We need a magazine for our wafer inspection machine: 15 trays, each with one 150 mm wafer (0.675 thick, 57.5 flat to the right). An operator loads the wafers with tweezers on a bench, carries the magazine across the cleanroom and sets it on the machine's elevator, where a gripper pulls out one tray at a time. Only the outer 3 mm of a wafer may be touched. Loaded, it must weigh 12 kg at most, and whatever he carries it by must take three times its loaded weight. Trays and wafers must stay put in a 2 g bump in any direction. One action should lock all the trays and warn him if one isn't fully in. He also wants to feed and draw trays by hand at the back. We never ship it loaded.

The machine is fixed. Its platform takes a base 230 wide and 223 deep, with a notch 103 x 11 in the rear edge for a low lug. It's open above while he sets the magazine down, but once the platform moves there is only 270 clear above it. It steps 13 mm a level, and each level must be within 0.3. Its guides take trays 212 wide. The gripper closes on an upright rib 3.3 thick and 55 long, and a pin finds a 2.8 hole 39 left of the tray's centre. Both stand 2 mm ahead of the base. It pulls with 5 N at most and may carry a tray 1 mm high or low on the way. Before it grips, each tray must stand within 0.5 front to back.

We'll build 30 a year in our own machine shop, so no dies or moulds, and one fitter puts them together with hand tools. The room is at 15 to 40 °C. Everything gets wiped with isopropanol, so no grease. If one tray position gets damaged, we want to repair just that one.

# The design

**What the bumps and the carrying ask for**

A wafer weighs 28 g (π/4 × 15² × 0.0675 cm³ × 2.33). With a thin steel tray and a clamp I expect about 0.47 kg per loaded tray, or 4.6 N. A 2 g bump then puts 9.2 N on each tray, and 15 × 9.2 = about 140 N on anything that locks them all. The carrying load is at most 12 × 9.81 × 3 = 353 N.

**Thirteen millimetres for everything**

The pitch is the tightest budget. It holds a tray plate of 1, a wafer seat of 8, and 0.9 for the screw heads under the tray above. That leaves 3.1 between a moving tray and its neighbour.

A 3 mm aluminium plate would weigh the same (3 × 2.7 against 1 × 7.9) and be stiffer, but it would cut the 3.1 to 1.1, hardly more than the gripper's own 1 mm error. I take 304 sheet, 1 thick. The wafer's rim stands 1.6 above the wafer, so even a tray lifted against the one above keeps its wafer 0.7 off those heads. No taller heads may be fitted there.

**Nine millimetres a side for wall and guide**

Between a 212 tray and a 230 base there are 9 mm a side. Slots cut straight into thick side plates would fit, but one dented slot would scrap a plate of 223 x 227. So each level gets its own pair of 304 angles, 11 x 11 x 1.2, screwed on from outside.

With side plates of 8, these rails would stand 230 − 16 − 2.4 = 211.6 apart, too close for the tray. Grooves 0.7 deep bring that to 213. Two M2.5 screws set each rail's height, with 0.1 of play either way in their holes. The trays' lower side edges are bevelled to clear the rails' bends.

**Locked forwards by a rod, held rearwards by balls**

Fifteen latches would mean fifteen actions, and a gate across the front would have to reach round the ribs, which stand 2 ahead of the base. A single rod dropped through notches in all the trays needs only a hole in the front bar and one in the base. It stands 40 right of centre, clear of the gripper's rib, and leaves 0.15 of forward play.

The rod is 10 in diameter and spans 211. At 140 N, evenly spread, one of 4.9 would see 140 × 211 / 8 / 11.55 = 320 MPa, which would bend 303 (about 240 MPa yield), and even in a harder steel it would bow about 3 mm. At 10 it sees 140 × 211 / 8 / 98.2 = 38 MPa, so 303 will do, and it bows 3 × (4.9 / 10)⁴ = 0.17. Its centre lies 12.5 behind the frame's front, which leaves room there for two ball plungers. Their balls in its grooves keep it down, with an estimated 6 N against the 2.9 N that its 0.15 kg pulls at 2 g.

A fixed rear stop would block loading from the back. Instead, a bar on each side of the tray has a 45° shoulder that meets a sprung acetal ball. Moving forwards from there, the tray passes the balls with 0.7 to spare. Rearwards I estimate 12 to 14 N to push past them, against 9.2 N in a bump. The rails end in tongues bent down 30°, up which a tray rides when fed from the rear.

**Clamping a wafer by its rim**

A wafer lying loose would jump in a bump. A loose ring on top would make fifteen more things to put down on the bench, so each tray has a hinged lid.

The seat carries the wafer on a ledge from 145 diameter outwards, in a pocket of 150.6. Two keys orient the flat. The lid carries a PEEK ring, 1.5 thick, with four fingers. The wafer stands 1.4 above the lid's face, so it lifts the fingers and they press on its edge, with an estimated 5 N. At a friction of 0.2 on both faces that holds 2 N, against 0.55 N at 2 g.

At the lid's tail this takes 5 × 95 / 182 = 2.6 N to hold down. Two ball plungers there give an estimated 6 to 11 N. Two 20 mm holes in the tray let a finger push the lid open.

**Handles inside the headroom**

On a flat top, a fixed handle with 40 of finger room and a grip of 11.5 would reach 278.5 above the platform, over the 270 allowed. Two folding handles lie in a pocket of the top plate instead, and raised they meet over the middle for one hand.

Each of the four legs takes up to 88 N, 8.4 from the middle of the pocket's wall. In a 3.9 shaft that is 88 × 8.4 / 5.82 = 127 MPa, well within 303.

**A frame that keeps fifteen levels true**

A welded box would need machining afterwards to hold the levels. I bolt it from 6061: two side plates, base, front bar, rear bar and handle plate, with 14 M4 screws a side. Four 3 mm dowels tie the base and front bar to the side plates, because the rod's holes must line up with the tray stops.

Four pockets in each side plate and two windows in the base save 0.72 and 0.58 kg. Without them the loaded mass would be 11.9 kg, with almost nothing in hand.

**Making thirty a year**

- **Frame plates and bars:** milled, with end threads drilled in a jig. Pocket corners are R10. All grooves and holes of a side plate come from one zero.
- **Rails:** laser cut and bent twice, with holes placed from the ledge after bending.
- **Tray plates:** laser cut, countersunk, and ground along the bevels.
- **Wafer seats:** turned from tube, then milled for pocket and gaps, and hard anodised.
- **Lids, handles and small tray blocks:** milled. Stop bars and catch blocks are symmetrical top to bottom, so one shape serves both sides.
- **Clamp rings:** milled from PEEK sheet, since a laser would char the fingers.
- **Rod and shafts:** ground bar with turned ends. The knob is turned too.

Ball plungers, butt hinges, dowels and screws are bought.

**Putting it together**

1. Press the dowels into base and front bar. Fit rails and stop plungers to the side plates.
2. Fit handles, shafts and plungers to the handle plate.
3. Join the left side, the top, both bars and the base, then close with the right side.
4. Build each tray. The lid's balls centre it while its hinges are screwed on, and the clamp ring follows.
5. Slide the trays in from the front, drop in the rod and set its plungers.

**Check against the brief**

- **15 wafers, outer 3 mm only:** 15 met, the 3 mm to be measured. With the wafer pushed to one side, the ledge reaches 2.8 in and the finger at the flat about 2.6, or 2.8 with the ring's screw play; the lid's centring error has to be added. Tweezers have 1.6 under the flat. Only the 57.5 flat fits.
- **Mass 12 kg:** met, 10.6 loaded.
- **Three times the weight:** met by calculation at the shafts; the whole top is to be proof loaded.
- **Base, notch, tray width, rib and finder hole:** met, at 230 x 223, 103 x 11, 212, 3.3 x 55.5 and 2.8, 39 left.
- **Headroom 270:** met at 229.5, over the handle plate's set screws, if the rod is drawn right out and both handles are folded before the platform moves; parked above the trays, its knob would stand at 457. Raised handles lean on each other and stay up, at 281. A handle left resting on its balls reaches about 244. Only his memory sees to all this, so springs to fold the handles and a rod that can't stay parked have to be worked out.
- **Levels within 0.3:** to be measured. Screw play takes 0.1, and warming from 20 to 40 °C takes 200 × 0.0000236 × 20 = 0.09 at the top.
- **Pull of 5 N:** to be tested; 2.3 N at a friction of 0.5.
- **Gripper 1 mm high or low:** met when high. The stop plungers allow 1.5 of lift over the first 85 of travel, and 3.1 is free beyond. When low, it presses the tray on its ledges, which is to be tested.
- **Within 0.5 front to back:** missed after a forward bump, by calculation. It is 0.15 by size and about 0.45 with all play: 0.2 at the rod, times 143 / 64 at the finder hole as the tray twists about its right stop ball. The rod also bows 0.17 at 2 g, and friction can keep a quarter of that, 0.04 (15 × 2.3 = 35 of the 140 N); with all play that makes 0.24 × 143 / 64 = 0.54. The notches must leave 0.1 instead of 0.15, which gives 0.42. A rod of 4.9 would miss it, as friction could keep a quarter of its bow of 3, which is 0.75. Once the rod is out, only friction keeps the trays from creeping forwards, so I must ask the buyer how hard the platform jolts.
- **2 g bump:** missed upwards, to be tested rearwards, met forwards by calculation, downwards on the rails, and sideways, where an M4 plunger's nose takes a tray's 9.2 N after 0.3. Forwards a tray can shift by its play and the rod's bow, about 0.37 × 143 / 64 = 0.83 at the finder hole. Rearwards only the balls hold. Upwards nothing holds the trays until they have risen 1.5 to the stop plungers. The gripper needs 1 of that, so I must ask the buyer whether a hop of 1.5, back onto the same rails, will do. Holes for two optional rear rods are there should it ever be shipped.
- **One action, with a warning:** met for a tray standing more than about 4 forward, which blocks the rod; if it is less, the rod either stops or its point pushes the tray in. Missed for one left too far back, because the notches are open in front. The operator must also look first: if a tray stands more than about 35 out, the rod can land on its wafer, or drop through the tray if it is empty. So a front corner rod, clear of the wafers, must come down on one bar with the lock rod and reach 7 lower, to land on such a tray before the lock rod meets the wafer, 8 − 1.6 = 6.4 above the plate; the lock rod then needs a raised seat on the base. A rear corner rod must hang loose in the bar, where a tray too far back holds it up in sight, and come out alone for rear loading, so that the lock rod still stops the trays in front. The places of both, and whether the sprung balls keep this heavier lock down at 2 g, have to be worked out.
- **Hand loading at the rear:** to be tested. The stop bars pass only 0.6 under the tongues above, and a tray pushed right over to one side brushes a plunger's nose. To draw a tray, he must first push it from the front, since its rear edge lies 8 inside the frame.
- **Single repair, 15 to 40 °C, no grease, isopropanol, no dies or moulds, hand tools:** met, except that the heat is to be checked with the levels. Two screws and a plunger free a rail, all slides run dry, and the metals and plastics stand isopropanol.

One more weak spot: more than about 5 N on the tip of an open lid can bend a tray plate that is held down, so the open lid needs a rest on the bench.

**Trays that can still shift or go unnoticed, and headroom left to memory**

The model that follows locks with the one rod alone; the corner rods called for above are not in it yet. They hold up its release, as do the springs for the handles, a rod that can't stay parked, the closer notches and the buyer's answers on the hop and the jolts.

design.py (build123d, millimetres) builds the pieces and their assembly, and ends with product, the parts list, where each made piece names the folder of its shop programs. Its other words: bodies: what moves as one, the first standing still; joins: how the copies of a body hold; joints: a tree, each at 0 in the pose drawn; after: joints that move first; holds_by: the pair that keeps a setting, or hand, or load; stops: copies that meet at the end of a range; followers: pushed along until they touch; order: each copy with the way it comes from, and how far; show: about six seconds of the product at work; comes_out: pulls right out; yearly: how many are made in a year; spec: the ratings, loads, sizes and flows of such a product.

FILE: design.py
"""Magazine of 15 lidded trays for 150 mm wafers, with a lock rod and two folding handles."""
import math

from build123d import *


SIDES = (-1, 1)
THREAD_PITCH = {2: 0.4, 2.5: 0.45, 3: 0.5, 4: 0.7}
CORE = {2: 1.6, 2.5: 2.05, 3: 2.5, 4: 3.3}  # tap drills
CLEAR = {2: 2.4, 2.5: 2.7, 3: 3.4, 4: 4.5}  # clearance holes

# Frame
WIDTH, DEPTH, HEIGHT, PLATE = 230, 223, 227, 8
GROOVE_W, GROOVE_DEEP = 11.4, 0.7  # rails and cross members are let into the side plates
REBATE_H = PLATE + 0.2  # the dowels set the height of base and front bar, so the rebates' shoulders stand clear
SPAN = WIDTH - 2 * (PLATE - GROOVE_DEEP)  # frame slots 150: the rails' walls stand 213 apart for trays of 212
BAR_W = 22
BAR_Y = (DEPTH - BAR_W) / 2
BAR_SCREWS = (-6, 6)
DECK_SCREWS = (-55.5, 0, 55.5)
END_SCREWS = [s * BAR_Y + y for s in SIDES for y in BAR_SCREWS]
BASE_SCREWS = sorted([*END_SCREWS, -23, 0, 23])
SCREW_EDGE = 4.5
FRAME_THREAD, FRAME_DRILL = 8.4, 9.5
FRAME_HOLES = [(y, SCREW_EDGE) for y in BASE_SCREWS]
FRAME_HOLES += [(y, HEIGHT - SCREW_EDGE) for y in sorted([*END_SCREWS, *DECK_SCREWS])]
CBORE_D, CBORE_DEEP = 7.5, 4
DOWEL_D, DOWEL_L, DOWEL_OUT = 3, 8, 3  # locate the lock rod's holes to the tray stops
DOWEL_TIGHT, DOWEL_SLIP, DOWEL_REAM, DOWEL_DRILL = 2.98, 3.02, 5.5, 6.2
DOWELS = [(-BAR_Y, z) for z in (SCREW_EDGE, HEIGHT - SCREW_EDGE)]
DOWEL_HOLES = [(s * y, z) for s in SIDES for y, z in DOWELS]  # a side plate serves either side
POCKET_W, POCKET_H, POCKET_DEEP, POCKET_R = 66, 85, 6, 10
POCKETS = [(s * 44, z) for s in SIDES for z in (74, 166)]
BASE_NOTCH_W, BASE_NOTCH_DEEP, BASE_NOTCH_C, BASE_NOTCH_R = 103, 11, 3, 2.5
WINDOW_W, WINDOW_L, WINDOW_Y = 188, 72, 47  # lightening windows in the base

# Rails
LEVELS, PITCH, FIRST_RAIL = 15, 13, 18
RAIL_ZS = [FIRST_RAIL + i * PITCH for i in range(LEVELS)]
RAIL_LEG, RAIL_T, RAIL_R, RAIL_C = 11, 1.2, 1.2, 1.5
RAIL_FRONT, RAIL_REAR = -110.5, 103.5
TONGUE_Y, TONGUE_L, TONGUE_ANGLE, TONGUE_C = 105, 6, 30, 1
RAIL_SCREW_Y, RAIL_SCREW_Z = 88, 5.7
RAIL_HOLES = [(s * RAIL_SCREW_Y, z + RAIL_SCREW_Z) for s in SIDES for z in RAIL_ZS]

# Ball plungers by their thread, set by screwing them in: M3 at handles and rod, M4 with an acetal ball at trays and lids
PLUNGER_L, BALL_D, BALL_OUT = {3: 7, 4: 9}, {3: 1.5, 4: 2.5}, {3: 0.4, 4: 0.8}
NOSE_GAP, DIMPLE_D = {3: 0.15, 4: 0.3}, 1.1

# Handles
DECK_L, DECK_T = 120, 13
WELL_W, WELL_L, WELL_DEEP = 193, 107, 11
PIVOT_X, PIVOT_DOWN, PIVOT_D, SHAFT_D, SHAFT_C = 21.5, 4, 4, 3.9, 0.3
DETENT_ARM, SET_SCREW_Y = 16, 57
HANDLE_L, HANDLE_TAIL, HANDLE_T, HANDLE_LEG, HANDLE_GRIP = 59.5, 4.5, 8, 10, 11.5
HANDLE_W = WELL_L - 2 * NOSE_GAP[3]
HANDLE_C, HANDLE_R, HANDLE_EDGE = 5, 4, 1
HANDLE_REST = 16.6
HANDLE_DOWN, HANDLES_MEET, HANDLE_OVER = -2.9, 107.2, 167

# Lock rod
ROD_X, ROD_Y, ROD_HOLE, ROD_D = 40, -99, 10.1, 10
ROD_FOOT, ROD_C, ROD_THREAD, ROD_DRILL = 0.5, 1.5, 5, 6.5
ROD_FUNNEL = 14  # leads the rod's point into the base
ROD_GROOVE_R = 1.5  # detent grooves
ROD_DETENTS = (PLATE / 2, HEIGHT - PLATE / 2)
SPARE_X, SPARE_Y, SPARE_D = 92, 104.5, 5.5  # empty holes at the rear corners
KNOB_D, KNOB_H, KNOB_RIM_D, KNOB_RIM_H = 14, 11, 17, 2.5
KNOB_CBORE_D, KNOB_CBORE_DEEP = 7, 3
KNOB_SOCKET = 4

# Tray: origin on the wafer's axis, on top of the plate
TRAY, TRAY_T, TRAY_R, TRAY_Y, OPENING = 212, 1, 30, -2.5, 140
EDGE_W, EDGE_ANGLE = 1, 30  # bevels under the side edges clear the rails' bends
EDGE_H = EDGE_W * math.tan(math.radians(EDGE_ANGLE))
END_PLAY, NOTCH_W, NOTCH_R = 0.15, 15, 2
NOTCH_Y = ROD_Y + ROD_D / 2 + END_PLAY - TRAY_Y
SINK_D, SINK_HEAD = 3.8, 3.5  # small M2 heads sunk in the plate's underside
PUSH_D, PUSH_X, PUSH_Y = 20, 43, 80  # a finger pushes the lid open through these holes
GRIP_LEFT, GRIP_RIGHT, GRIP_FRONT, GRIP_BACK = -43.5, 32.5, -111, -97.5
GRIP_T, GRIP_C = 3.5, 2
PAD_RIGHT, PAD_H = -33, 5
RIB_LEFT, RIB_T, RIB_H, RIB_C, RIB_END_C = -23, 3.3, 8, 0.6, 1
LIP_LEFT = -20.5
GRIP_SCREWS = {4: (-39, -101.7), 3: (17.5, -101.7)}
SLIM_HEAD = {4: (8, 0.9), 3: (6, 0.8)}  # their heads, across and high: the seat's rim keeps the wafer below off them
FINDER_D, FINDER_DEEP = 2.8, 5
STOP_X, STOP_W, STOP_L, STOP_C = 100, 8, 100, 1.5
BLOCK_H = 2 * (RAIL_SCREW_Z - RAIL_T - TRAY_T)  # stop bars and catch blocks
STOP_STEP, STOP_R, STOP_LEAD = 1.2, 2.5, 6  # a 45 degree shoulder and a ramp for the stop's ball
STOP_NOSE = STOP_X + STOP_W / 2 + NOSE_GAP[4]
STOP_CREST = -TRAY_Y + NOSE_GAP[4] - BALL_OUT[4] - BALL_D[4] / 2 * (math.sqrt(2) - 1)  # at home the shoulder touches the ball
STOP_THREADS = [(0, z + RAIL_SCREW_Z) for z in RAIL_ZS]
STOP_CBORE = WIDTH / 2 - STOP_NOSE - PLUNGER_L[4]  # the stop plungers are set flush with this floor
STOP_HOLES = [(-1.5, s * 40) for s in SIDES]
CATCH_X, CATCH_Y, CATCH_W, CATCH_L, CATCH_LOCK = 56.5, 87, 13.5, 13, 3
CATCH_HOLES = [(3, -4.5), (10.5, -4.5)]

# Wafer seat and lid
SEAT_D, BORE_H, VENT_D, VENT_Z, VENTS = 155, 4.3, 2.5, 2, 8
NEST_D, NEST_FLAT, NEST_R = 150.6, 69.8, 4  # wafer pocket 150, for a SEMI M1 wafer with its 57.5 flat to the right
SEAT_H, NEST_LEAD = 8, 1.8  # the rim's cone centres the wafer
LEDGE_D, LEDGE_Z = 145, 5.7  # the wafer lies on its outer 2.5
RIM_GAP, FLAT_GAP, GAP_Z = 16, 44, 4.1  # let the clamp's fingers in, and tweezers under the wafer
SEAT_HOLES = [tuple(p.position)[:2] for p in PolarLocations(74.5, 4, 22.5)]
SEAT_THREAD, SEAT_DRILL = 3.8, 4.4  # blind
LID_D, LID_BORE, LID_T, LID_R, LID_OPEN = 177, 159, 5, 4, 165.1
TAIL_W, TAIL_Y = 112, 93
LIFT_H, LIFT_DEEP = 1.5, 3  # a rebate under the tail
RAMP_W, RAMP_ANGLE = 0.6, 30  # lead-in for the catches' balls
KEEP_W, KEEP_L, KEEP_R = 1.4, 3, 2  # notches of the same slope, by which the balls press the lid shut
KEEP_X = TAIL_W / 2 - KEEP_W + KEEP_R
KEEP_PRESS = 0.16  # how far a shut lid holds its balls in
TAB_W, TAB_STEP_Y = 66, -82  # the lid's hinge tab
RING_T, RING_FLAT_Y = 1.5, -84
RING_HOLES = [tuple(p.position)[:2] for p in PolarLocations((LID_D + LID_BORE) / 4, 4, 45)]
FINGERS, FINGER_W, FINGER_TIP, FLAT_TIP, FINGER_R = 4, 8, 73, 67, 2  # press on the wafer's edge
HINGE_X, HINGE_Y, HINGE_L, HINGE_W, HINGE_T = 17.5, -95, 30, 25, 0.8
KNUCKLE_D, HINGE_PIN_D, HINGE_PITCH, HINGE_REACH = 4, 2, 18, 7
HINGE_XS = [s * HINGE_X + k * HINGE_PITCH / 2 for s in SIDES for k in SIDES]

LOW = (Align.MIN, Align.MIN)
FROM_X = (Align.MIN, Align.CENTER)
FROM_Y = (Align.CENTER, Align.MIN)
ON_BASE = (Align.CENTER, Align.CENTER, Align.MIN)


def facing(point, normal):
    """A place whose z axis points along normal."""
    return Plane(origin=point, z_dir=normal).location


def tray_sinks():
    """Where countersunk screws come up through a tray plate."""
    catches = [(s * (CATCH_X + x), CATCH_Y + y) for s in SIDES for x, y in CATCH_HOLES]
    stops = [(s * (STOP_X + x), y) for s in SIDES for x, y in STOP_HOLES]
    return SEAT_HOLES + catches + stops


def end_threads(ys, z):
    """Blind M4 threads in both ends of a cross member."""
    with Locations(*[facing((s * SPAN / 2, y, z), (s, 0, 0)) for s in SIDES for y in ys]):
        CounterBoreHole(CORE[4] / 2, 4 / 2, FRAME_THREAD, FRAME_DRILL)


def dowel_seats(y, z):
    """Reamed blind holes in both ends of a cross member."""
    with Locations(*[facing((s * SPAN / 2, y, z), (s, 0, 0)) for s in SIDES]):
        CounterBoreHole((DOWEL_D - 0.2) / 2, DOWEL_TIGHT / 2, DOWEL_REAM, DOWEL_DRILL)


def rod_holes(xs, y, d, edge_y):
    """Upright holes for a rod, each with an M3 thread from the nearest edge."""
    with Locations(*[(x, y, PLATE) for x in xs]):
        Hole(d / 2)
    with Locations(*[facing((x, edge_y, PLATE / 2), (0, edge_y, 0)) for x in xs]):
        Hole(3 / 2, abs(edge_y - y))


def make_side_plate():
    """Lies on its inner face; y is up in the magazine."""
    with BuildPart() as side:
        with BuildSketch():
            Rectangle(DEPTH, HEIGHT, align=FROM_Y)
        extrude(amount=PLATE)
        with BuildSketch(Plane.XY.offset(PLATE)), Locations(*POCKETS):
            RectangleRounded(POCKET_W, POCKET_H, POCKET_R)
        extrude(amount=-POCKET_DEEP, mode=Mode.SUBTRACT)
        with BuildSketch():
            with Locations(*[(0, z) for z in RAIL_ZS]):
                Rectangle(DEPTH, GROOVE_W, align=FROM_Y)
            with Locations((0, 0), (0, HEIGHT - REBATE_H)):  # rebates for the cross members
                Rectangle(DEPTH, REBATE_H, align=FROM_Y)
            with Locations((0, HEIGHT - DECK_T + GROOVE_W / 2)):
                SlotCenterToCenter(DECK_L, GROOVE_W)
        extrude(amount=GROOVE_DEEP, mode=Mode.SUBTRACT)
        for holes, d, deep in ((FRAME_HOLES, CLEAR[4], CBORE_DEEP), (RAIL_HOLES, CLEAR[2.5], CBORE_DEEP), (STOP_THREADS, 4, STOP_CBORE)):
            with Locations(*[(y, z, PLATE) for y, z in holes]):
                CounterBoreHole(d / 2, CBORE_D / 2, deep)
        with Locations(*DOWEL_HOLES), Locations(Rot(180, 0, 0)):
            CounterBoreHole((DOWEL_D - 0.2) / 2, DOWEL_SLIP / 2, DOWEL_REAM, DOWEL_DRILL)
    return side.part


def make_base():
    with BuildPart() as base:
        with BuildSketch() as plan:
            Rectangle(SPAN, DEPTH)
            with Locations((0, DEPTH / 2)):
                Rectangle(BASE_NOTCH_W, 2 * BASE_NOTCH_DEEP, mode=Mode.SUBTRACT)
            fillet(plan.vertices().group_by(Axis.Y)[1], BASE_NOTCH_R)
            chamfer(plan.vertices().group_by(Axis.Y)[-1].sort_by(Axis.X)[1:3], BASE_NOTCH_C)
            with GridLocations(0, 2 * WINDOW_Y, 1, 2):
                RectangleRounded(WINDOW_W, WINDOW_L, POCKET_R, mode=Mode.SUBTRACT)
        extrude(amount=PLATE)
        end_threads(BASE_SCREWS, SCREW_EDGE)
        dowel_seats(-BAR_Y, SCREW_EDGE)
        rod_holes([ROD_X], ROD_Y, ROD_HOLE, -DEPTH / 2)
        with Locations((ROD_X, ROD_Y, PLATE)):
            CounterSinkHole(ROD_HOLE / 2, ROD_FUNNEL / 2, counter_sink_angle=90)
        rod_holes([-SPARE_X, SPARE_X], SPARE_Y, SPARE_D, DEPTH / 2)
    return base.part


def make_front_bar():
    with BuildPart() as bar:
        Box(SPAN, BAR_W, PLATE, align=ON_BASE)
        end_threads(BAR_SCREWS, PLATE - SCREW_EDGE)
        dowel_seats(0, PLATE - SCREW_EDGE)
        rod_holes([ROD_X], ROD_Y + BAR_Y, ROD_HOLE, -BAR_W / 2)
    return bar.part


def make_rear_bar():
    with BuildPart() as bar:
        Box(SPAN, BAR_W, PLATE, align=ON_BASE)
        end_threads(BAR_SCREWS, PLATE - SCREW_EDGE)
        rod_holes([-SPARE_X, SPARE_X], SPARE_Y - BAR_Y, SPARE_D, BAR_W / 2)
    return bar.part


def make_handle_plate():
    """Its top face is z = 0."""
    with BuildPart() as deck:
        with BuildSketch():
            Rectangle(SPAN, DECK_L)
        extrude(amount=-DECK_T)
        with BuildSketch():
            RectangleRounded(WELL_W, WELL_L, POCKET_R)
        extrude(amount=-WELL_DEEP, mode=Mode.SUBTRACT)
        end_threads(DECK_SCREWS, -SCREW_EDGE)
        # shaft bores and plunger threads, each under a set screw
        for x, bore, thread in ((PIVOT_X, PIVOT_D, 3), (PIVOT_X + DETENT_ARM, 3, 2.5)):
            with Locations(*[facing((s * x, 0, -PIVOT_DOWN), (0, 1, 0)) for s in SIDES]):
                Hole(bore / 2)
            with GridLocations(2 * x, 2 * SET_SCREW_Y, 2, 2):
                Hole(thread / 2, PIVOT_DOWN)
    return deck.part


def make_handle():
    """Turns about its y axis and reaches along x."""
    with BuildPart() as handle:
        with BuildSketch() as plan, Locations((-HANDLE_TAIL, 0)):
            Rectangle(HANDLE_TAIL + HANDLE_L, HANDLE_W, align=FROM_X)
            Rectangle(HANDLE_TAIL + HANDLE_L - HANDLE_GRIP, HANDLE_W - 2 * HANDLE_LEG, align=FROM_X, mode=Mode.SUBTRACT)
            fillet(plan.vertices().group_by(Axis.X)[1], HANDLE_R)
            chamfer(plan.vertices().group_by(Axis.X)[-1], HANDLE_C)
        extrude(amount=HANDLE_T / 2, both=True)
        rims = handle.faces().filter_by(Axis.Z).edges().filter_by_position(Axis.X, 0, HANDLE_L - HANDLE_C)
        chamfer(rims.filter_by(lambda e: abs(e.center().Y) < (HANDLE_W - HANDLE_LEG) / 2), HANDLE_EDGE)
        with Locations(Plane.XZ):
            Hole(PIVOT_D / 2)
        with Locations(*[facing((DETENT_ARM, s * HANDLE_W / 2, 0), (0, -s, 0)) for s in SIDES]):
            Cone(DIMPLE_D / 2, 0, DIMPLE_D / 2, align=ON_BASE, mode=Mode.SUBTRACT)
    return handle.part


def make_handle_shaft():
    with BuildPart() as shaft:
        Cylinder(SHAFT_D / 2, DECK_L)
        chamfer(shaft.edges().filter_by(GeomType.CIRCLE), SHAFT_C)
    return shaft.part


def make_lock_rod():
    with BuildPart() as rod:
        with BuildSketch(Plane.XY.offset(ROD_FOOT)):
            Circle(ROD_D / 2)
        extrude(amount=HEIGHT + KNOB_SOCKET - ROD_FOOT)
        chamfer(rod.edges().sort_by(Axis.Z)[0], ROD_C)
        with Locations(*[(0, 0, z) for z in ROD_DETENTS]):
            Torus(ROD_HOLE / 2 - BALL_OUT[3] + ROD_GROOVE_R, ROD_GROOVE_R, mode=Mode.SUBTRACT)
        with Locations((0, 0, HEIGHT + KNOB_SOCKET)):
            CounterBoreHole(CORE[3] / 2, 3 / 2, ROD_THREAD, ROD_DRILL)
    return rod.part


def make_knob():
    with BuildPart() as knob:
        Cylinder(KNOB_D / 2, KNOB_H, align=ON_BASE)
        with Locations((0, 0, KNOB_H - KNOB_RIM_H)):
            Cylinder(KNOB_RIM_D / 2, KNOB_RIM_H, align=ON_BASE)
        with Locations((0, 0, KNOB_H)):
            CounterBoreHole(CLEAR[3] / 2, KNOB_CBORE_D / 2, KNOB_CBORE_DEEP)
        Hole(ROD_HOLE / 2, KNOB_SOCKET)
    return knob.part


def make_left_rail():
    """Its back is x = 0 and its underside z = 0."""
    heel = RAIL_R + RAIL_T
    with BuildPart() as rail:
        with BuildSketch(Plane.XZ.offset(-RAIL_REAR)) as angle:
            Rectangle(RAIL_LEG, RAIL_LEG, align=LOW)
            with Locations((RAIL_T, RAIL_T)):
                Rectangle(RAIL_LEG, RAIL_LEG, align=LOW, mode=Mode.SUBTRACT)
            fillet(angle.vertices().sort_by_distance((0, 0))[0], heel)
            fillet(angle.vertices().sort_by_distance((RAIL_T, RAIL_T))[0], RAIL_R)
        extrude(amount=RAIL_REAR - RAIL_FRONT)
        # the ledge runs on and bends down as a lead-in
        with BuildSketch(Plane.XZ.offset(-TONGUE_Y)), Locations((heel, 0)):
            Rectangle(RAIL_LEG - heel, RAIL_T, align=LOW)
        extrude(amount=TONGUE_Y - RAIL_REAR)
        revolve(rail.faces().sort_by(Axis.Y)[-1], Axis((0, TONGUE_Y, -RAIL_R), (-1, 0, 0)), TONGUE_ANGLE)
        extrude(rail.faces().sort_by(Axis.Y)[-1], TONGUE_L)
        chamfer(rail.faces().sort_by(Axis.Y)[-1].edges().sort_by(SortBy.LENGTH)[:2], TONGUE_C)
        chamfer(rail.edges().filter_by(Axis.X).group_by(Axis.Z)[-1], RAIL_C)
        chamfer(rail.edges().filter_by(Axis.Z).group_by(Axis.Y)[0].sort_by(Axis.X)[-1], RAIL_C)
        with Locations(*[facing((0, s * RAIL_SCREW_Y, RAIL_SCREW_Z), (1, 0, 0)) for s in SIDES]):
            Hole(2.5 / 2)
        with Locations(facing((0, 0, RAIL_SCREW_Z), (1, 0, 0))):
            Hole(CLEAR[4] / 2)
    return rail.part


def make_right_rail():
    return mirror(make_left_rail(), Plane.YZ)


def make_tray_plate():
    with BuildPart() as plate:
        with BuildSketch() as plan:
            RectangleRounded(TRAY, TRAY, TRAY_R)
            with Locations((ROD_X, NOTCH_Y)):
                Rectangle(NOTCH_W, TRAY_R, align=(Align.CENTER, Align.MAX), mode=Mode.SUBTRACT)
            fillet(plan.vertices().filter_by(lambda v: abs(v.X - ROD_X) < NOTCH_W), NOTCH_R)
            Circle(OPENING / 2, mode=Mode.SUBTRACT)
            with Locations(*[(s * PUSH_X, PUSH_Y) for s in SIDES]):
                Circle(PUSH_D / 2, mode=Mode.SUBTRACT)
        extrude(amount=-TRAY_T)
        with BuildSketch(Plane.XZ):
            with Locations((TRAY / 2, -TRAY_T)):
                Polygon((-EDGE_W, 0), (0, 0), (0, EDGE_H), align=None)
            mirror(about=Plane.YZ)
        extrude(amount=TRAY / 2, both=True, mode=Mode.SUBTRACT)
        with Locations(*[facing((x, y, -TRAY_T), (0, 0, -1)) for x, y in tray_sinks()]):
            CounterSinkHole(CLEAR[2] / 2, SINK_D / 2, counter_sink_angle=90)
        for thread, at in GRIP_SCREWS.items():
            with Locations(at):
                Hole(CLEAR[thread] / 2)
    return plate.part


def make_gripper_block():
    """A seat for the hinges, a pad at the left, a rib for the gripper and a lip against the plate's edge."""
    deep = GRIP_BACK - GRIP_FRONT
    with BuildPart() as block:
        with BuildSketch(), Locations((RIB_LEFT, GRIP_FRONT)):
            Rectangle(GRIP_RIGHT - RIB_LEFT, RIB_T, align=LOW)
        extrude(amount=RIB_H)
        chamfer(block.edges().group_by(Axis.Z)[-1], RIB_C)
        with BuildSketch(), Locations((GRIP_LEFT, GRIP_FRONT)):
            Rectangle(GRIP_RIGHT - GRIP_LEFT, deep, align=LOW)
        extrude(amount=GRIP_T)
        with BuildSketch(), Locations((GRIP_LEFT, GRIP_FRONT)):
            Rectangle(PAD_RIGHT - GRIP_LEFT, deep, align=LOW)
        extrude(amount=PAD_H)
        chamfer(block.edges().filter_by(Axis.Z).group_by(Axis.X)[0], GRIP_C)
        with BuildSketch(), Locations((LIP_LEFT, GRIP_FRONT)):
            Rectangle(GRIP_RIGHT - LIP_LEFT, -TRAY / 2 - GRIP_FRONT, align=LOW)
        extrude(amount=-TRAY_T)
        with BuildSketch(), Locations((GRIP_RIGHT, GRIP_FRONT)):  # chamfer beside the rod
            RegularPolygon(RIB_END_C, 4)
        extrude(amount=RIB_H, both=True, mode=Mode.SUBTRACT)
        for thread, at in GRIP_SCREWS.items():
            with Locations(at):
                Hole(thread / 2)
        with Locations(*[(x, HINGE_Y - HINGE_REACH) for x in HINGE_XS]):
            Hole(3 / 2)
        with Locations(facing((GRIP_SCREWS[4][0], GRIP_FRONT, PAD_H / 2), (0, -1, 0))):
            Hole(FINDER_D / 2, FINDER_DEEP)
    return block.part


def make_stop_bar():
    """The wide front half pushes a stop's ball back, the narrow rear half passes it. Turned over, it serves the other side."""
    x, y = STOP_W / 2, STOP_L / 2
    root = (x - STOP_STEP, STOP_CREST + STOP_STEP)
    with BuildPart() as bar:
        with BuildSketch() as plan:
            Polygon((-x, -y), (x - STOP_C, -y), (x, STOP_LEAD - y), (x, STOP_CREST), root, (x - STOP_STEP, y), (-x, y), align=None)
            fillet(plan.vertices().sort_by_distance(root)[0], STOP_R)
            chamfer(plan.vertices().filter_by(lambda v: v.X < 0 or v.Y > y / 2), STOP_C)
        extrude(amount=BLOCK_H / 2, both=True)
        with Locations(*[facing((x, y, s * BLOCK_H / 2), (0, 0, s)) for x, y in STOP_HOLES for s in SIDES]):
            CounterSinkHole(2 / 2, CLEAR[2] / 2, counter_sink_angle=90)
    return bar.part


def make_catch_block():
    """The plunger lies on its x axis. Turned over, it serves the other side."""
    back = TAIL_Y - CATCH_Y
    with BuildPart() as block:
        with Locations((0, back)):
            Box(CATCH_W, CATCH_L, BLOCK_H, align=(Align.MIN, Align.MAX, Align.CENTER))
        with Locations(Plane.YZ):
            Hole(4 / 2)
        with Locations(facing((CATCH_LOCK, back, 0), (0, 1, 0))):
            Hole(3 / 2, back)
        with Locations(*[facing((x, y, s * BLOCK_H / 2), (0, 0, s)) for x, y in CATCH_HOLES for s in SIDES]):
            CounterSinkHole(2 / 2, CLEAR[2] / 2, counter_sink_angle=90)
    return block.part


def nest_outline():
    with BuildSketch() as nest:
        Circle(NEST_D / 2)
        split(bisect_by=Plane.YZ.offset(NEST_FLAT), keep=Keep.BOTTOM)
        fillet(nest.vertices(), NEST_R)
    return nest.sketch


def make_wafer_seat():
    with BuildPart() as seat:
        Cylinder(SEAT_D / 2, SEAT_H, align=ON_BASE)
        with BuildSketch(Plane.XY.offset(LEDGE_Z)):
            add(nest_outline())
        extrude(amount=SEAT_H, mode=Mode.SUBTRACT)
        chamfer(seat.faces().sort_by(Axis.Z)[-1].inner_wires()[0].edges(), NEST_LEAD)
        with BuildSketch(Plane.XZ):
            Polygon((0, 0), (OPENING / 2, 0), (OPENING / 2, BORE_H), (LEDGE_D / 2, LEDGE_Z), (LEDGE_D / 2, SEAT_H), (0, SEAT_H), align=None)
        revolve(mode=Mode.SUBTRACT)
        with BuildSketch(Plane.XY.offset(GAP_Z)):
            with PolarLocations(NEST_D / 2, FINGERS):
                Rectangle(RIM_GAP, RIM_GAP)
            Rectangle(SEAT_D, FLAT_GAP, align=FROM_X)
        extrude(amount=SEAT_H, mode=Mode.SUBTRACT)
        with Locations(*SEAT_HOLES), Locations(Rot(180, 0, 0)):
            Hole(CORE[2] / 2, SEAT_DRILL)
            CounterSinkHole(2 / 2, CLEAR[2] / 2, SEAT_THREAD, counter_sink_angle=90)
        with PolarLocations(SEAT_D / 2, VENTS), Locations(facing((0, 0, VENT_Z), (1, 0, 0))):
            Hole(VENT_D / 2, SEAT_D - OPENING)
    return seat.part


def make_lid():
    with BuildPart() as lid:
        with BuildSketch() as plan:
            Circle(LID_D / 2)
            Rectangle(TAIL_W, TAIL_Y, align=FROM_Y)
            with Locations((0, HINGE_Y)):
                Rectangle(TAB_W, -HINGE_Y, align=FROM_Y)
            fillet(plan.vertices().filter_by(lambda v: LID_R < abs(v.Y) < LID_D / 2), LID_R)
            Circle(LID_BORE / 2, mode=Mode.SUBTRACT)
        extrude(amount=LID_T)
        underside = lid.faces().sort_by(Axis.Z)[0]
        chamfer(underside.outer_wire().edges(), RAMP_W, angle=90 - RAMP_ANGLE, reference=underside)
        with Locations((0, TAB_STEP_Y, GRIP_T)):  # seat for the hinges
            Box(LID_D, HINGE_W, LID_T, align=(Align.CENTER, Align.MAX, Align.MIN), mode=Mode.SUBTRACT)
        with Locations((0, TAIL_Y)):
            Box(TAIL_W, 2 * LIFT_DEEP, LIFT_H, align=ON_BASE, mode=Mode.SUBTRACT)
        with Locations(*[(x, HINGE_Y + HINGE_REACH) for x in HINGE_XS]):
            Hole(3 / 2)
        with Locations(*RING_HOLES):
            Hole(2 / 2)
        with BuildSketch(Plane.XY.offset(LID_T)), Locations(*[(s * KEEP_X, CATCH_Y) for s in SIDES]):
            SlotCenterToCenter(KEEP_L, 2 * KEEP_R, rotation=90)
        extrude(amount=-1.5 * KEEP_R, taper=RAMP_ANGLE, mode=Mode.SUBTRACT)
    return lid.part


def make_clamp_ring():
    """A wafer lifts the PEEK fingers by 1.4, so that they touch only its edge; the ring springs between its screws and presses with 5 N."""
    with BuildPart() as ring:
        with BuildSketch() as plan:
            Circle(LID_D / 2)
            Circle(LID_BORE / 2, mode=Mode.SUBTRACT)
            with Locations((FLAT_TIP, 0), *PolarLocations(FINGER_TIP, FINGERS)):
                Rectangle(FINGER_W, FINGER_W, align=FROM_X)
            fillet(plan.face().inner_wires()[0].vertices(), FINGER_R)
            with Locations((0, RING_FLAT_Y)):  # clears the hinge screws
                Rectangle(LID_D, HINGE_W, align=(Align.CENTER, Align.MAX), mode=Mode.SUBTRACT)
        extrude(amount=RING_T)
        with Locations(*RING_HOLES):
            Hole(CLEAR[2] / 2)
    return ring.part


# Bought parts


def make_hinge_leaf(side):
    """Butt hinge, pin along x. Side -1 has the outer knuckles and the pin, side 1 the middle knuckle."""
    third = HINGE_L / 3
    with BuildPart() as leaf:
        with Locations((0, side * (HINGE_W + KNUCKLE_D + 0.4) / 4)):
            Box(HINGE_L, (HINGE_W - KNUCKLE_D - 0.4) / 2, HINGE_T, align=ON_BASE)
        for x, wide in [(0, third - 0.1)] if side > 0 else [(-third, third), (third, third)]:
            with Locations((x, side * KNUCKLE_D / 2)):
                Box(wide, KNUCKLE_D, HINGE_T, align=ON_BASE)
            with Locations(facing((x, 0, KNUCKLE_D / 2), (1, 0, 0))):
                Cylinder(KNUCKLE_D / 2, wide)
        with Locations(facing((0, 0, KNUCKLE_D / 2), (1, 0, 0))):
            if side > 0:
                Hole(HINGE_PIN_D / 2 + 0.03)
            else:
                Cylinder(HINGE_PIN_D / 2, HINGE_L)
        with Locations((0, side * HINGE_REACH)), GridLocations(HINGE_PITCH, 0, 2, 1):
            Hole(CLEAR[3] / 2)
    return leaf.part


def make_plunger_body(d):
    """Its nose is z = 0."""
    with BuildPart() as body:
        with Locations((0, 0, -PLUNGER_L[d])):
            Cylinder(d / 2, PLUNGER_L[d], align=ON_BASE)
        chamfer(body.edges().filter_by(GeomType.CIRCLE), 0.25)
        with BuildSketch(Plane.XY.offset(-PLUNGER_L[d])):
            RegularPolygon(d / 4, 6, major_radius=False)
        extrude(amount=d / 2, mode=Mode.SUBTRACT)
        Hole(BALL_D[d] / 2 + 0.02, PLUNGER_L[d] - 3)
    return body.part


def make_plunger_ball(d):
    with BuildPart() as ball, Locations((0, 0, BALL_OUT[d] - BALL_D[d] / 2)):
        Sphere(BALL_D[d] / 2)
    return ball.part


def make_dowel():
    with BuildPart() as pin:
        with BuildSketch():
            Circle(DOWEL_D / 2)
        extrude(amount=-DOWEL_L)
        chamfer(pin.edges().filter_by(GeomType.CIRCLE), 0.2)
    return pin.part


def make_socket_screw(d, length, key, head_d=0, head_h=0):
    """A cap screw or, without a head, a set screw."""
    with BuildPart() as screw:
        with Locations(Rot(180, 0, 0)):
            Cylinder(d / 2, length, align=ON_BASE)
        if head_h:
            Cylinder(head_d / 2, head_h, align=ON_BASE)
        with BuildSketch(Plane.XY.offset(head_h)):
            RegularPolygon(key / 2, 6, major_radius=False)
        extrude(amount=-d / 2, mode=Mode.SUBTRACT)
    return screw.part


def make_padded_screw(d, length, key):
    """A set screw whose nylon pad locks a plunger without crushing it."""
    with BuildPart() as screw:
        add(make_socket_screw(d, length - d / 4, key))
        with Locations((0, 0, -length)):
            Cylinder(d / 4, d / 4, align=ON_BASE)
    return screw.part


def make_sunk_screw(d, length, head_d):
    """A countersunk screw with a cross recess."""
    with BuildPart() as screw:
        with Locations(Rot(180, 0, 0)):
            Cylinder(d / 2, length, align=ON_BASE)
            Cone(head_d / 2, d / 2, (head_d - d) / 2, align=ON_BASE)
        with BuildSketch():
            Rectangle(d, d / 4)
            Rectangle(d / 4, d)
        extrude(amount=-0.3 * d, mode=Mode.SUBTRACT)
    return screw.part


def make_cross_screw(d, length, head_d, head_h):
    """A pan or truss head screw with a cross recess."""
    with BuildPart() as screw:
        with BuildSketch(Plane.XZ):
            with BuildLine():
                crown, rim = (d / 3, head_h), (head_d / 2, head_h / 4)
                Polyline(crown, (0, head_h), (0, -length), (d / 2, -length), (d / 2, 0), (head_d / 2, 0), rim)
                TangentArc(crown, rim, tangent=(1, -0.1))
            make_face()
        revolve()
        with BuildSketch(Plane.XY.offset(head_h)):
            Rectangle(d, d / 4)
            Rectangle(d / 4, d)
        extrude(amount=-0.7 * head_h, mode=Mode.SUBTRACT)
    return screw.part


# Places in the frame
PIVOT_Z = HEIGHT - PIVOT_DOWN
TRAY_ZS = [z + RAIL_T + TRAY_T for z in RAIL_ZS]
DECK_CORNERS = [(s, k) for s in SIDES for k in SIDES]


def on_trays(piece, *places):
    """Copies at the same places on every tray, from the lowest up."""
    return [Pos(0, TRAY_Y, z) * place * piece for z in TRAY_ZS for place in places or [Pos()]]


def from_below(x, y):
    return facing((x, y, -TRAY_T), (0, 0, -1))


def from_outside(piece, holes, sunk):
    return [facing((s * (WIDTH / 2 - sunk), y, z), (s, 0, 0)) * piece for s in SIDES for y, z in holes]

if __name__ == "__main__":
    side_plate, left_rail, right_rail = make_side_plate(), make_left_rail(), make_right_rail()
    handle, shaft = make_handle(), make_handle_shaft()
    plunger, ball = {d: make_plunger_body(d) for d in BALL_D}, {d: make_plunger_ball(d) for d in BALL_D}
    shaft_screw, lock_screw = make_socket_screw(3, 3, 1.5), make_socket_screw(2.5, 5, 1.3)
    handle_detents = [facing((s * (PIVOT_X + DETENT_ARM), k * WELL_L / 2, PIVOT_Z), (0, -k, 0)) for s, k in DECK_CORNERS]
    rod_detents = [facing((ROD_X, ROD_Y - ROD_HOLE / 2, z), (0, 1, 0)) for z in ROD_DETENTS]
    stop_detents = [facing((s * STOP_NOSE, y, z), (-s, 0, 0)) for s in SIDES for y, z in STOP_THREADS]
    lid_detents = [facing((s * (TAIL_W / 2 + NOSE_GAP[4]), CATCH_Y, BLOCK_H / 2), (-s, 0, 0)) for s in SIDES]
    catch_locks = [facing((s * (CATCH_X + CATCH_LOCK), TAIL_Y, BLOCK_H / 2), (0, 1, 0)) for s in SIDES]
    catches = [Location((s * CATCH_X, CATCH_Y, BLOCK_H / 2), (0, 90 - 90 * s, 0)) for s in SIDES]
    stop_bars = [Location((s * STOP_X, 0, BLOCK_H / 2), (0, 90 - 90 * s, 0)) for s in SIDES]
    hinges = [Pos(s * HINGE_X, HINGE_Y, GRIP_T) for s in SIDES]
    hinge_screws = [Pos(x, HINGE_Y + k * HINGE_REACH, GRIP_T + HINGE_T) for k in SIDES for x in HINGE_XS]
    ring_screws = [Pos(x, y, LID_T + RING_T) for x, y in RING_HOLES]
    tray_screws = [Pos(0, 0, (SINK_D - SINK_HEAD) / 2) * from_below(x, y) for x, y in tray_sinks()]
    assembly = Compound(children=[
        *[Plane((s * (WIDTH / 2 - PLATE), 0, 0), (0, s, 0), (s, 0, 0)).location * side_plate for s in SIDES],  # Side plate
        Pos(0, 0, 0) * make_base(),  # Base-1
        Pos(0, -BAR_Y, HEIGHT - PLATE) * make_front_bar(),  # Front bar-1
        Pos(0, BAR_Y, HEIGHT - PLATE) * make_rear_bar(),  # Rear bar-1
        Pos(0, 0, HEIGHT) * make_handle_plate(),  # Handle plate-1
        *from_outside(make_socket_screw(4, 10, 3, 7, 4), FRAME_HOLES, CBORE_DEEP),  # Frame screw
        *from_outside(make_dowel(), DOWELS, PLATE - GROOVE_DEEP - DOWEL_OUT),  # Frame dowel
        *[Pos(-SPAN / 2, 0, z) * left_rail for z in RAIL_ZS],  # Left rail
        *[Pos(SPAN / 2, 0, z) * right_rail for z in RAIL_ZS],  # Right rail
        *from_outside(make_socket_screw(2.5, 5, 2, 4.5, 2.5), RAIL_HOLES, CBORE_DEEP),  # Rail screw
        *[place * plunger[4] for place in stop_detents],  # Stop plunger
        *[place * ball[4] for place in stop_detents],  # Stop ball
        Location((-PIVOT_X, 0, PIVOT_Z), (0, 0, 180)) * handle,  # Handle-1
        Location((PIVOT_X, 0, PIVOT_Z), (0, -HANDLE_REST, 0)) * handle,  # Handle-2
        *[facing((s * PIVOT_X, 0, PIVOT_Z), (0, 1, 0)) * shaft for s in SIDES],  # Handle shaft
        *[Pos(s * PIVOT_X, k * SET_SCREW_Y, PIVOT_Z + SHAFT_D / 2 + 3) * shaft_screw for s, k in DECK_CORNERS],  # Shaft set screw
        *[place * plunger[3] for place in handle_detents],  # Handle plunger
        *[place * ball[3] for place in handle_detents],  # Handle ball
        *[Pos(s * (PIVOT_X + DETENT_ARM), k * SET_SCREW_Y, PIVOT_Z + 3 / 2 + 5) * lock_screw for s, k in DECK_CORNERS],  # Plunger set screw
        Pos(ROD_X, ROD_Y, 0) * make_lock_rod(),  # Lock rod-1
        Pos(ROD_X, ROD_Y, HEIGHT) * make_knob(),  # Knob-1
        Pos(ROD_X, ROD_Y, HEIGHT + KNOB_H - KNOB_CBORE_DEEP) * make_socket_screw(3, 8, 2.5, 5.5, 3),  # Knob screw-1
        *[place * plunger[3] for place in rod_detents],  # Rod plunger
        *[place * ball[3] for place in rod_detents],  # Rod ball
        *on_trays(make_tray_plate()),  # Tray plate
        *on_trays(make_gripper_block()),  # Gripper block
        *on_trays(make_cross_screw(4, 6, *SLIM_HEAD[4]), from_below(*GRIP_SCREWS[4])),  # Pad screw
        *on_trays(make_cross_screw(3, 4, *SLIM_HEAD[3]), from_below(*GRIP_SCREWS[3])),  # Block screw
        *on_trays(make_wafer_seat()),  # Wafer seat
        *on_trays(make_stop_bar(), *stop_bars),  # Stop bar
        *on_trays(make_catch_block(), *catches),  # Catch block
        *on_trays(make_sunk_screw(2, 4, SINK_HEAD), *tray_screws),  # Tray screw
        *on_trays(plunger[4], *lid_detents),  # Lid plunger
        *on_trays(ball[4], *[place * Pos(0, 0, -KEEP_PRESS) for place in lid_detents]),  # Lid ball
        *on_trays(make_padded_screw(3, 4, 1.5), *catch_locks),  # Catch set screw
        *on_trays(make_hinge_leaf(-1), *hinges),  # Fixed leaf
        *on_trays(make_hinge_leaf(1), *hinges),  # Moving leaf
        *on_trays(make_cross_screw(3, 4, 6.9, 1.9), *hinge_screws),  # Hinge screw
        *on_trays(make_lid()),  # Lid
        *on_trays(make_clamp_ring(), Pos(0, 0, LID_T)),  # Clamp ring
        *on_trays(make_cross_screw(2, 5, 4, 1.6), *ring_screws),  # Ring screw
    ])

TRAYS = range(1, LEVELS + 1)
TRAY_OUT, ROD_OUT = 205, HEIGHT
ROD_PARKED = ROD_DETENTS[1] - ROD_DETENTS[0]  # the upper ball holds the raised rod by its lower groove
UP, DOWN, FRONT, REAR = [0, 0, 1], [0, 0, -1], [0, -1, 0], [0, 1, 0]
ALUMINIUM, BLACK = "aluminium 6061-T6", "black anodised aluminium"
HINGE = {"bought": "butt hinge 30 x 25 x 0.8, stainless, 2 screws a leaf", "material": "stainless steel", "finish": "stainless steel", "grams": 2.8}
ON_TRAY = {"Tray plate": 1, "Gripper block": 1, "Pad screw": 1, "Block screw": 1, "Wafer seat": 1, "Stop bar": 2,
           "Catch block": 2, "Tray screw": 12, "Lid plunger": 2, "Catch set screw": 2, "Fixed leaf": 2}
ON_LID = {"Lid": 1, "Clamp ring": 1, "Ring screw": 4, "Moving leaf": 2}


def batch(name, size, n=1):
    """The names in the n-th batch of so many copies."""
    return [f"{name}-{(n - 1) * size + i + 1}" for i in range(size)]


def made(material, finish, *names):
    return {name: {"folder": name.lower().replace(" ", "_"), "material": material, "finish": finish} for name in names}


def stainless(standard):
    return {"bought": standard, "material": "stainless steel", "finish": "stainless steel"}


def threaded(name, d, length, grams, plain=0):
    thread = {"male": True, "d": d, "pitch": THREAD_PITCH[d], "from": [0, 0, -plain], "to": [0, 0, -length]}
    return {**stainless(name), "grams": grams, "threads": [thread]}


def truss_screw(d, length, grams):
    return threaded(f"truss head screw M{d}x{length}, cross recess, JIS B1111", d, length, grams)


def slim_screw(d, length, grams):
    across, high = SLIM_HEAD[d]
    return threaded(f"slim head screw M{d}x{length}, head {across} x {high}, cross recess", d, length, grams)


def ball_plunger(kind, d, words):
    name = f"ball plunger M{d} x {PLUNGER_L[d]}, socket, stainless, {words}"
    grams, ball = {3: (0.29, {"grams": 0.014}), 4: (0.67, {"grams": 0.012, "material": "acetal (POM)", "finish": "white plastic"})}[d]
    return {f"{kind} plunger": threaded(name, d, PLUNGER_L[d], grams), f"{kind} ball": {**stainless(name), **ball}}


def put(copies, way, travel=20):
    return {"put": copies, "from": way, "travel": travel}


def put_plunger(kind, n, way):
    return put([f"{kind} plunger-{n}", f"{kind} ball-{n}"], way)


def dowel_steps(member, n):
    return [{"put": [member]}, put([f"Frame dowel-{n}"], [-1, 0, 0]), put([f"Frame dowel-{n + 2}"], [1, 0, 0])]


def side_steps(n, rail, s):
    return [{"put": [f"Side plate-{n}"]}, put(batch(rail, LEVELS), [-s, 0, 0]), put(batch("Rail screw", 2 * LEVELS, n), [s, 0, 0]),
            put(batch("Stop plunger", LEVELS, n) + batch("Stop ball", LEVELS, n), [s, 0, 0])]


def tray_steps(n):
    return [{"put": [f"Tray plate-{n}"]},
            put([f"Wafer seat-{n}", f"Gripper block-{n}", *batch("Catch block", 2, n), *batch("Stop bar", 2, n)], UP),
            put([f"Pad screw-{n}", f"Block screw-{n}", *batch("Tray screw", 12, n)], DOWN),
            put([f"Lid-{n}"], UP),
            put_plunger("Lid", 2 * n - 1, [-1, 0, 0]),
            put_plunger("Lid", 2 * n, [1, 0, 0]),
            put(batch("Catch set screw", 2, n), REAR),
            put(batch("Fixed leaf", 2, n) + batch("Moving leaf", 2, n), UP),  # the balls centre the lid while its hinges are screwed on
            put(batch("Hinge screw", 8, n), UP),
            put([f"Clamp ring-{n}"], UP),
            put(batch("Ring screw", 4, n), UP)]


# Each sprung ball: its copy, the body that carries it, what it presses on, its place, the way it gives, and how far
DETENTS = [(f"Handle ball-{i + 1}", "frame", f"Handle-{i // 2 + 1}", [s * (PIVOT_X + DETENT_ARM), k * WELL_L / 2, PIVOT_Z], [0, k, 0], [0, BALL_OUT[3]])
           for i, (s, k) in enumerate(DECK_CORNERS)]
DETENTS += [(f"Rod ball-{n}", "frame", "Lock rod-1", [ROD_X, ROD_Y - ROD_HOLE / 2, z], FRONT, [0, BALL_OUT[3]]) for n, z in enumerate(ROD_DETENTS, 1)]
DETENTS += [(f"Stop ball-{n + LEVELS * (s > 0)}", "frame", bar, [s * STOP_NOSE, y, z], [s, 0, 0], [0, BALL_OUT[4]])
            for n, (y, z) in zip(TRAYS, STOP_THREADS) for s, bar in zip(SIDES, batch("Stop bar", 2, n))]
DETENTS += [(copy, f"tray {n}", f"Lid-{n}", [s * (TAIL_W / 2 + NOSE_GAP[4]), TRAY_Y + CATCH_Y, z + BLOCK_H / 2], [s, 0, 0], [-KEEP_PRESS, BALL_OUT[4] - KEEP_PRESS])
            for n, z in zip(TRAYS, TRAY_ZS) for s, copy in zip(SIDES, batch("Lid ball", 2, n))]

product = {
    "name": "15-tray magazine for 150 mm wafers",
    "yearly": 30,
    "pieces": {
        **made(ALUMINIUM, BLACK, "Side plate", "Base", "Front bar", "Rear bar", "Handle plate", "Handle", "Knob"),
        **made(ALUMINIUM, "anodised aluminium", "Gripper block", "Stop bar", "Catch block", "Lid", "Wafer seat"),
        **made("stainless steel 303", "stainless steel", "Handle shaft", "Lock rod"),
        **made("stainless steel 304", "stainless steel", "Left rail", "Right rail", "Tray plate"),
        **made("PEEK", "#d6ccb8 plastic", "Clamp ring"),
        **ball_plunger("Handle", 3, "1.5 to 3 N"),
        **ball_plunger("Rod", 3, "heavy spring, 3 to 4.5 N"),
        **ball_plunger("Stop", 4, "acetal ball, 4 to 9 N"),
        **ball_plunger("Lid", 4, "acetal ball, 4 to 9 N"),
        "Fixed leaf": HINGE,
        "Moving leaf": HINGE,
        "Frame screw": stainless("ISO4762 M4x10"),
        "Rail screw": stainless("ISO4762 M2.5x5"),
        "Frame dowel": {**stainless("hardened dowel pin 3 m6 x 8, stainless C1, ISO 8734"), "grams": 0.44},
        "Knob screw": stainless("ISO4762 M3x8"),
        "Tray screw": threaded("precision countersunk screw M2x4, head 3.5, cross recess, JCIS 10-70, with locking patch", 2, 4, 0.12, plain=0.75),
        "Ring screw": stainless("ISO7045 M2x5"),
        "Shaft set screw": stainless("ISO4026 M3x3"),
        "Plunger set screw": stainless("ISO4026 M2.5x5"),
        "Catch set screw": threaded("stainless set screw M3 x 4, nylon pad", 3, 3.25, 0.12),
        "Hinge screw": truss_screw(3, 4, 0.5),
        "Block screw": slim_screw(3, 4, 0.3),
        "Pad screw": slim_screw(4, 6, 0.8),
    },
    "bodies": {
        "frame": ["Base-1"],
        "rod": ["Lock rod-1", "Knob-1", "Knob screw-1"],
        "left handle": ["Handle-1"],
        "right handle": ["Handle-2"],
        **{f"tray {n}": [c for item in ON_TRAY.items() for c in batch(*item, n)] + batch("Hinge screw", 4, 2 * n - 1) for n in TRAYS},
        **{f"lid {n}": [c for item in ON_LID.items() for c in batch(*item, n)] + batch("Hinge screw", 4, 2 * n) for n in TRAYS},
        **{copy.lower(): [copy] for copy, *_ in DETENTS},
    },
    "joins": [[pin, member, "press"] for pin, member in zip(batch("Frame dowel", 4), 2 * ["Base-1", "Front bar-1"])],
    "joints": [
        {"name": "rod", "type": "slide", "on": "frame", "moves": "rod", "at": [ROD_X, ROD_Y, HEIGHT], "axis": UP,
         "range": [0, ROD_OUT], "comes_out": True, "holds_by": ["Rod ball-2", "Lock rod-1"]},
        # The balls hold a handle only near its folded place; raised, the hand holds it, and swung over it lies on the other
        {"name": "left handle", "type": "hinge", "on": "frame", "moves": "left handle", "at": [-PIVOT_X, 0, PIVOT_Z], "axis": REAR,
         "range": [HANDLE_DOWN, HANDLE_OVER], "holds_by": ["Handle ball-1", "Handle-1"]},
        {"name": "right handle", "type": "hinge", "on": "frame", "moves": "right handle", "at": [PIVOT_X, 0, PIVOT_Z], "axis": FRONT,
         "range": [HANDLE_DOWN - HANDLE_REST, HANDLE_OVER - HANDLE_REST], "holds_by": ["Handle ball-3", "Handle-2"]},
        # A tray is fed in or drawn out at the rear against its stop balls, and leaves freely at the front once the rod is up
        # Past half its travel a tray is carried by the hand or the machine's gripper, not by the rails
        *[{"name": f"tray {n}", "type": "slide", "on": "frame", "moves": f"tray {n}", "at": [0, TRAY_Y, z], "axis": FRONT,
           "range": [-TRAY_OUT, TRAY_OUT], "comes_out": True, "after": {"rod": ROD_PARKED},
           "holds_by": [f"Stop ball-{n}", f"Stop bar-{2 * n - 1}"]} for n, z in zip(TRAYS, TRAY_ZS)],
        # A lid is opened with its tray on a bench; the balls hold it only when shut, and its weight holds it open
        *[{"name": f"lid {n}", "type": "hinge", "on": f"tray {n}", "moves": f"lid {n}",
           "at": [0, TRAY_Y + HINGE_Y, z + GRIP_T + KNUCKLE_D / 2], "axis": [1, 0, 0], "range": [0, LID_OPEN],
           "after": {"rod": ROD_PARKED, f"tray {n}": TRAY_OUT}, "holds_by": [f"Lid ball-{2 * n}", f"Lid-{n}"]} for n, z in zip(TRAYS, TRAY_ZS)],
        *[{"name": copy.lower(), "type": "slide", "on": body, "moves": copy.lower(), "at": at, "axis": way, "range": stroke}
          for copy, body, _, at, way, stroke in DETENTS],
    ],
    "followers": [{"joint": copy.lower(), "between": [copy, pressed], "toward": -1} for copy, _, pressed, *_ in DETENTS],
    "stops": [
        {"joint": "rod", "at": 0, "between": ["Knob-1", "Front bar-1"]},
        {"joint": "left handle", "at": HANDLE_DOWN, "between": ["Handle-1", "Handle plate-1"]},
        {"joint": "right handle", "at": HANDLE_DOWN - HANDLE_REST, "between": ["Handle-2", "Handle plate-1"]},
        *[{"joint": f"lid {n}", "at": 0, "between": [f"Lid-{n}", f"Tray plate-{n}"]} for n in TRAYS],
        *[{"joint": f"lid {n}", "at": LID_OPEN, "between": [f"Clamp ring-{n}", f"Gripper block-{n}"]} for n in TRAYS],
    ],
    "order": [
        *dowel_steps("Base-1", 1),
        {"group": "left side", "steps": side_steps(1, "Left rail", -1)},
        put(["@left side"], [-1, 0, 0]),
        {"group": "top", "steps": [
            {"put": ["Handle plate-1"]},
            put(batch("Handle", 2), UP),
            put(batch("Handle shaft", 2), FRONT, DECK_L + 5),
            *[put_plunger("Handle", n, [0, k, 0]) for n, (_, k) in enumerate(DECK_CORNERS, 1)],
            put(batch("Shaft set screw", 4) + batch("Plunger set screw", 4), UP)]},
        put(["@top"], UP),
        put(["Rear bar-1"], UP),
        {"group": "front bar", "steps": dowel_steps("Front bar-1", 2)},
        put(["@front bar"], [1, 0, 0]),
        put(batch("Frame screw", len(FRAME_HOLES), 1), [-1, 0, 0]),
        {"group": "right side", "steps": side_steps(2, "Right rail", 1)},
        put(["@right side"], [1, 0, 0]),
        put(batch("Frame screw", len(FRAME_HOLES), 2), [1, 0, 0]),
        *[step for n in TRAYS for step in ({"group": f"tray {n}", "steps": tray_steps(n)}, put([f"@tray {n}"], FRONT, DEPTH))],
        {"group": "rod", "steps": [{"put": ["Lock rod-1"]}, put(["Knob-1"], UP), put(["Knob screw-1"], UP)]},
        put(["@rod"], UP, ROD_OUT + 5),
        put_plunger("Rod", 1, FRONT),
        put_plunger("Rod", 2, FRONT),
    ],
    "show": [
        {"move": {"left handle": HANDLES_MEET, "right handle": HANDLES_MEET - HANDLE_REST}, "seconds": 0.6},
        {"move": {"left handle": 0, "right handle": -HANDLE_REST}, "seconds": 0.5},
        {"move": {"tray 14": -TRAY / 2}, "seconds": 0.5},
        {"move": {"tray 14": 0}, "seconds": 0.5},
        {"move": {"rod": ROD_PARKED}, "seconds": 0.6},
        {"move": {"tray 9": TRAY_OUT}, "seconds": 0.8},
        {"move": {"lid 9": 100}, "seconds": 0.9},
        {"move": {"lid 9": 0}, "seconds": 0.7},
        {"move": {"tray 9": 0}, "seconds": 0.8},
        {"move": {"rod": 0}, "seconds": 0.6},
    ],
    "spec": {
        "wafer": 150,
        "range_c": [15, 40],
        "size": [WIDTH, DEPTH / 2 - TRAY_Y - GRIP_FRONT, None],
        "grams": 10200,
        "loads": [{"on": f"Handle shaft-{i // 2 + 1}", "newtons": 80, "way": UP,  # three times the loaded weight, on four legs
                   "at": [s * PIVOT_X, k * (HANDLE_W - HANDLE_LEG) / 2, PIVOT_Z]} for i, (s, k) in enumerate(DECK_CORNERS)],
        "work": [{"drive": "rod", "by": "hand", "out": "rod", "travel": ROD_OUT},
                 {"drive": "tray 1", "by": "finger", "out": "tray 1", "travel": 2 * TRAY_OUT}],
        "mates": [[f"Wafer seat-{LEVELS}", "wafer pocket 150", [0, TRAY_Y, TRAY_ZS[-1] + LEDGE_Z], UP], ["Left rail-8", "frame slots 150"]],
    },
}
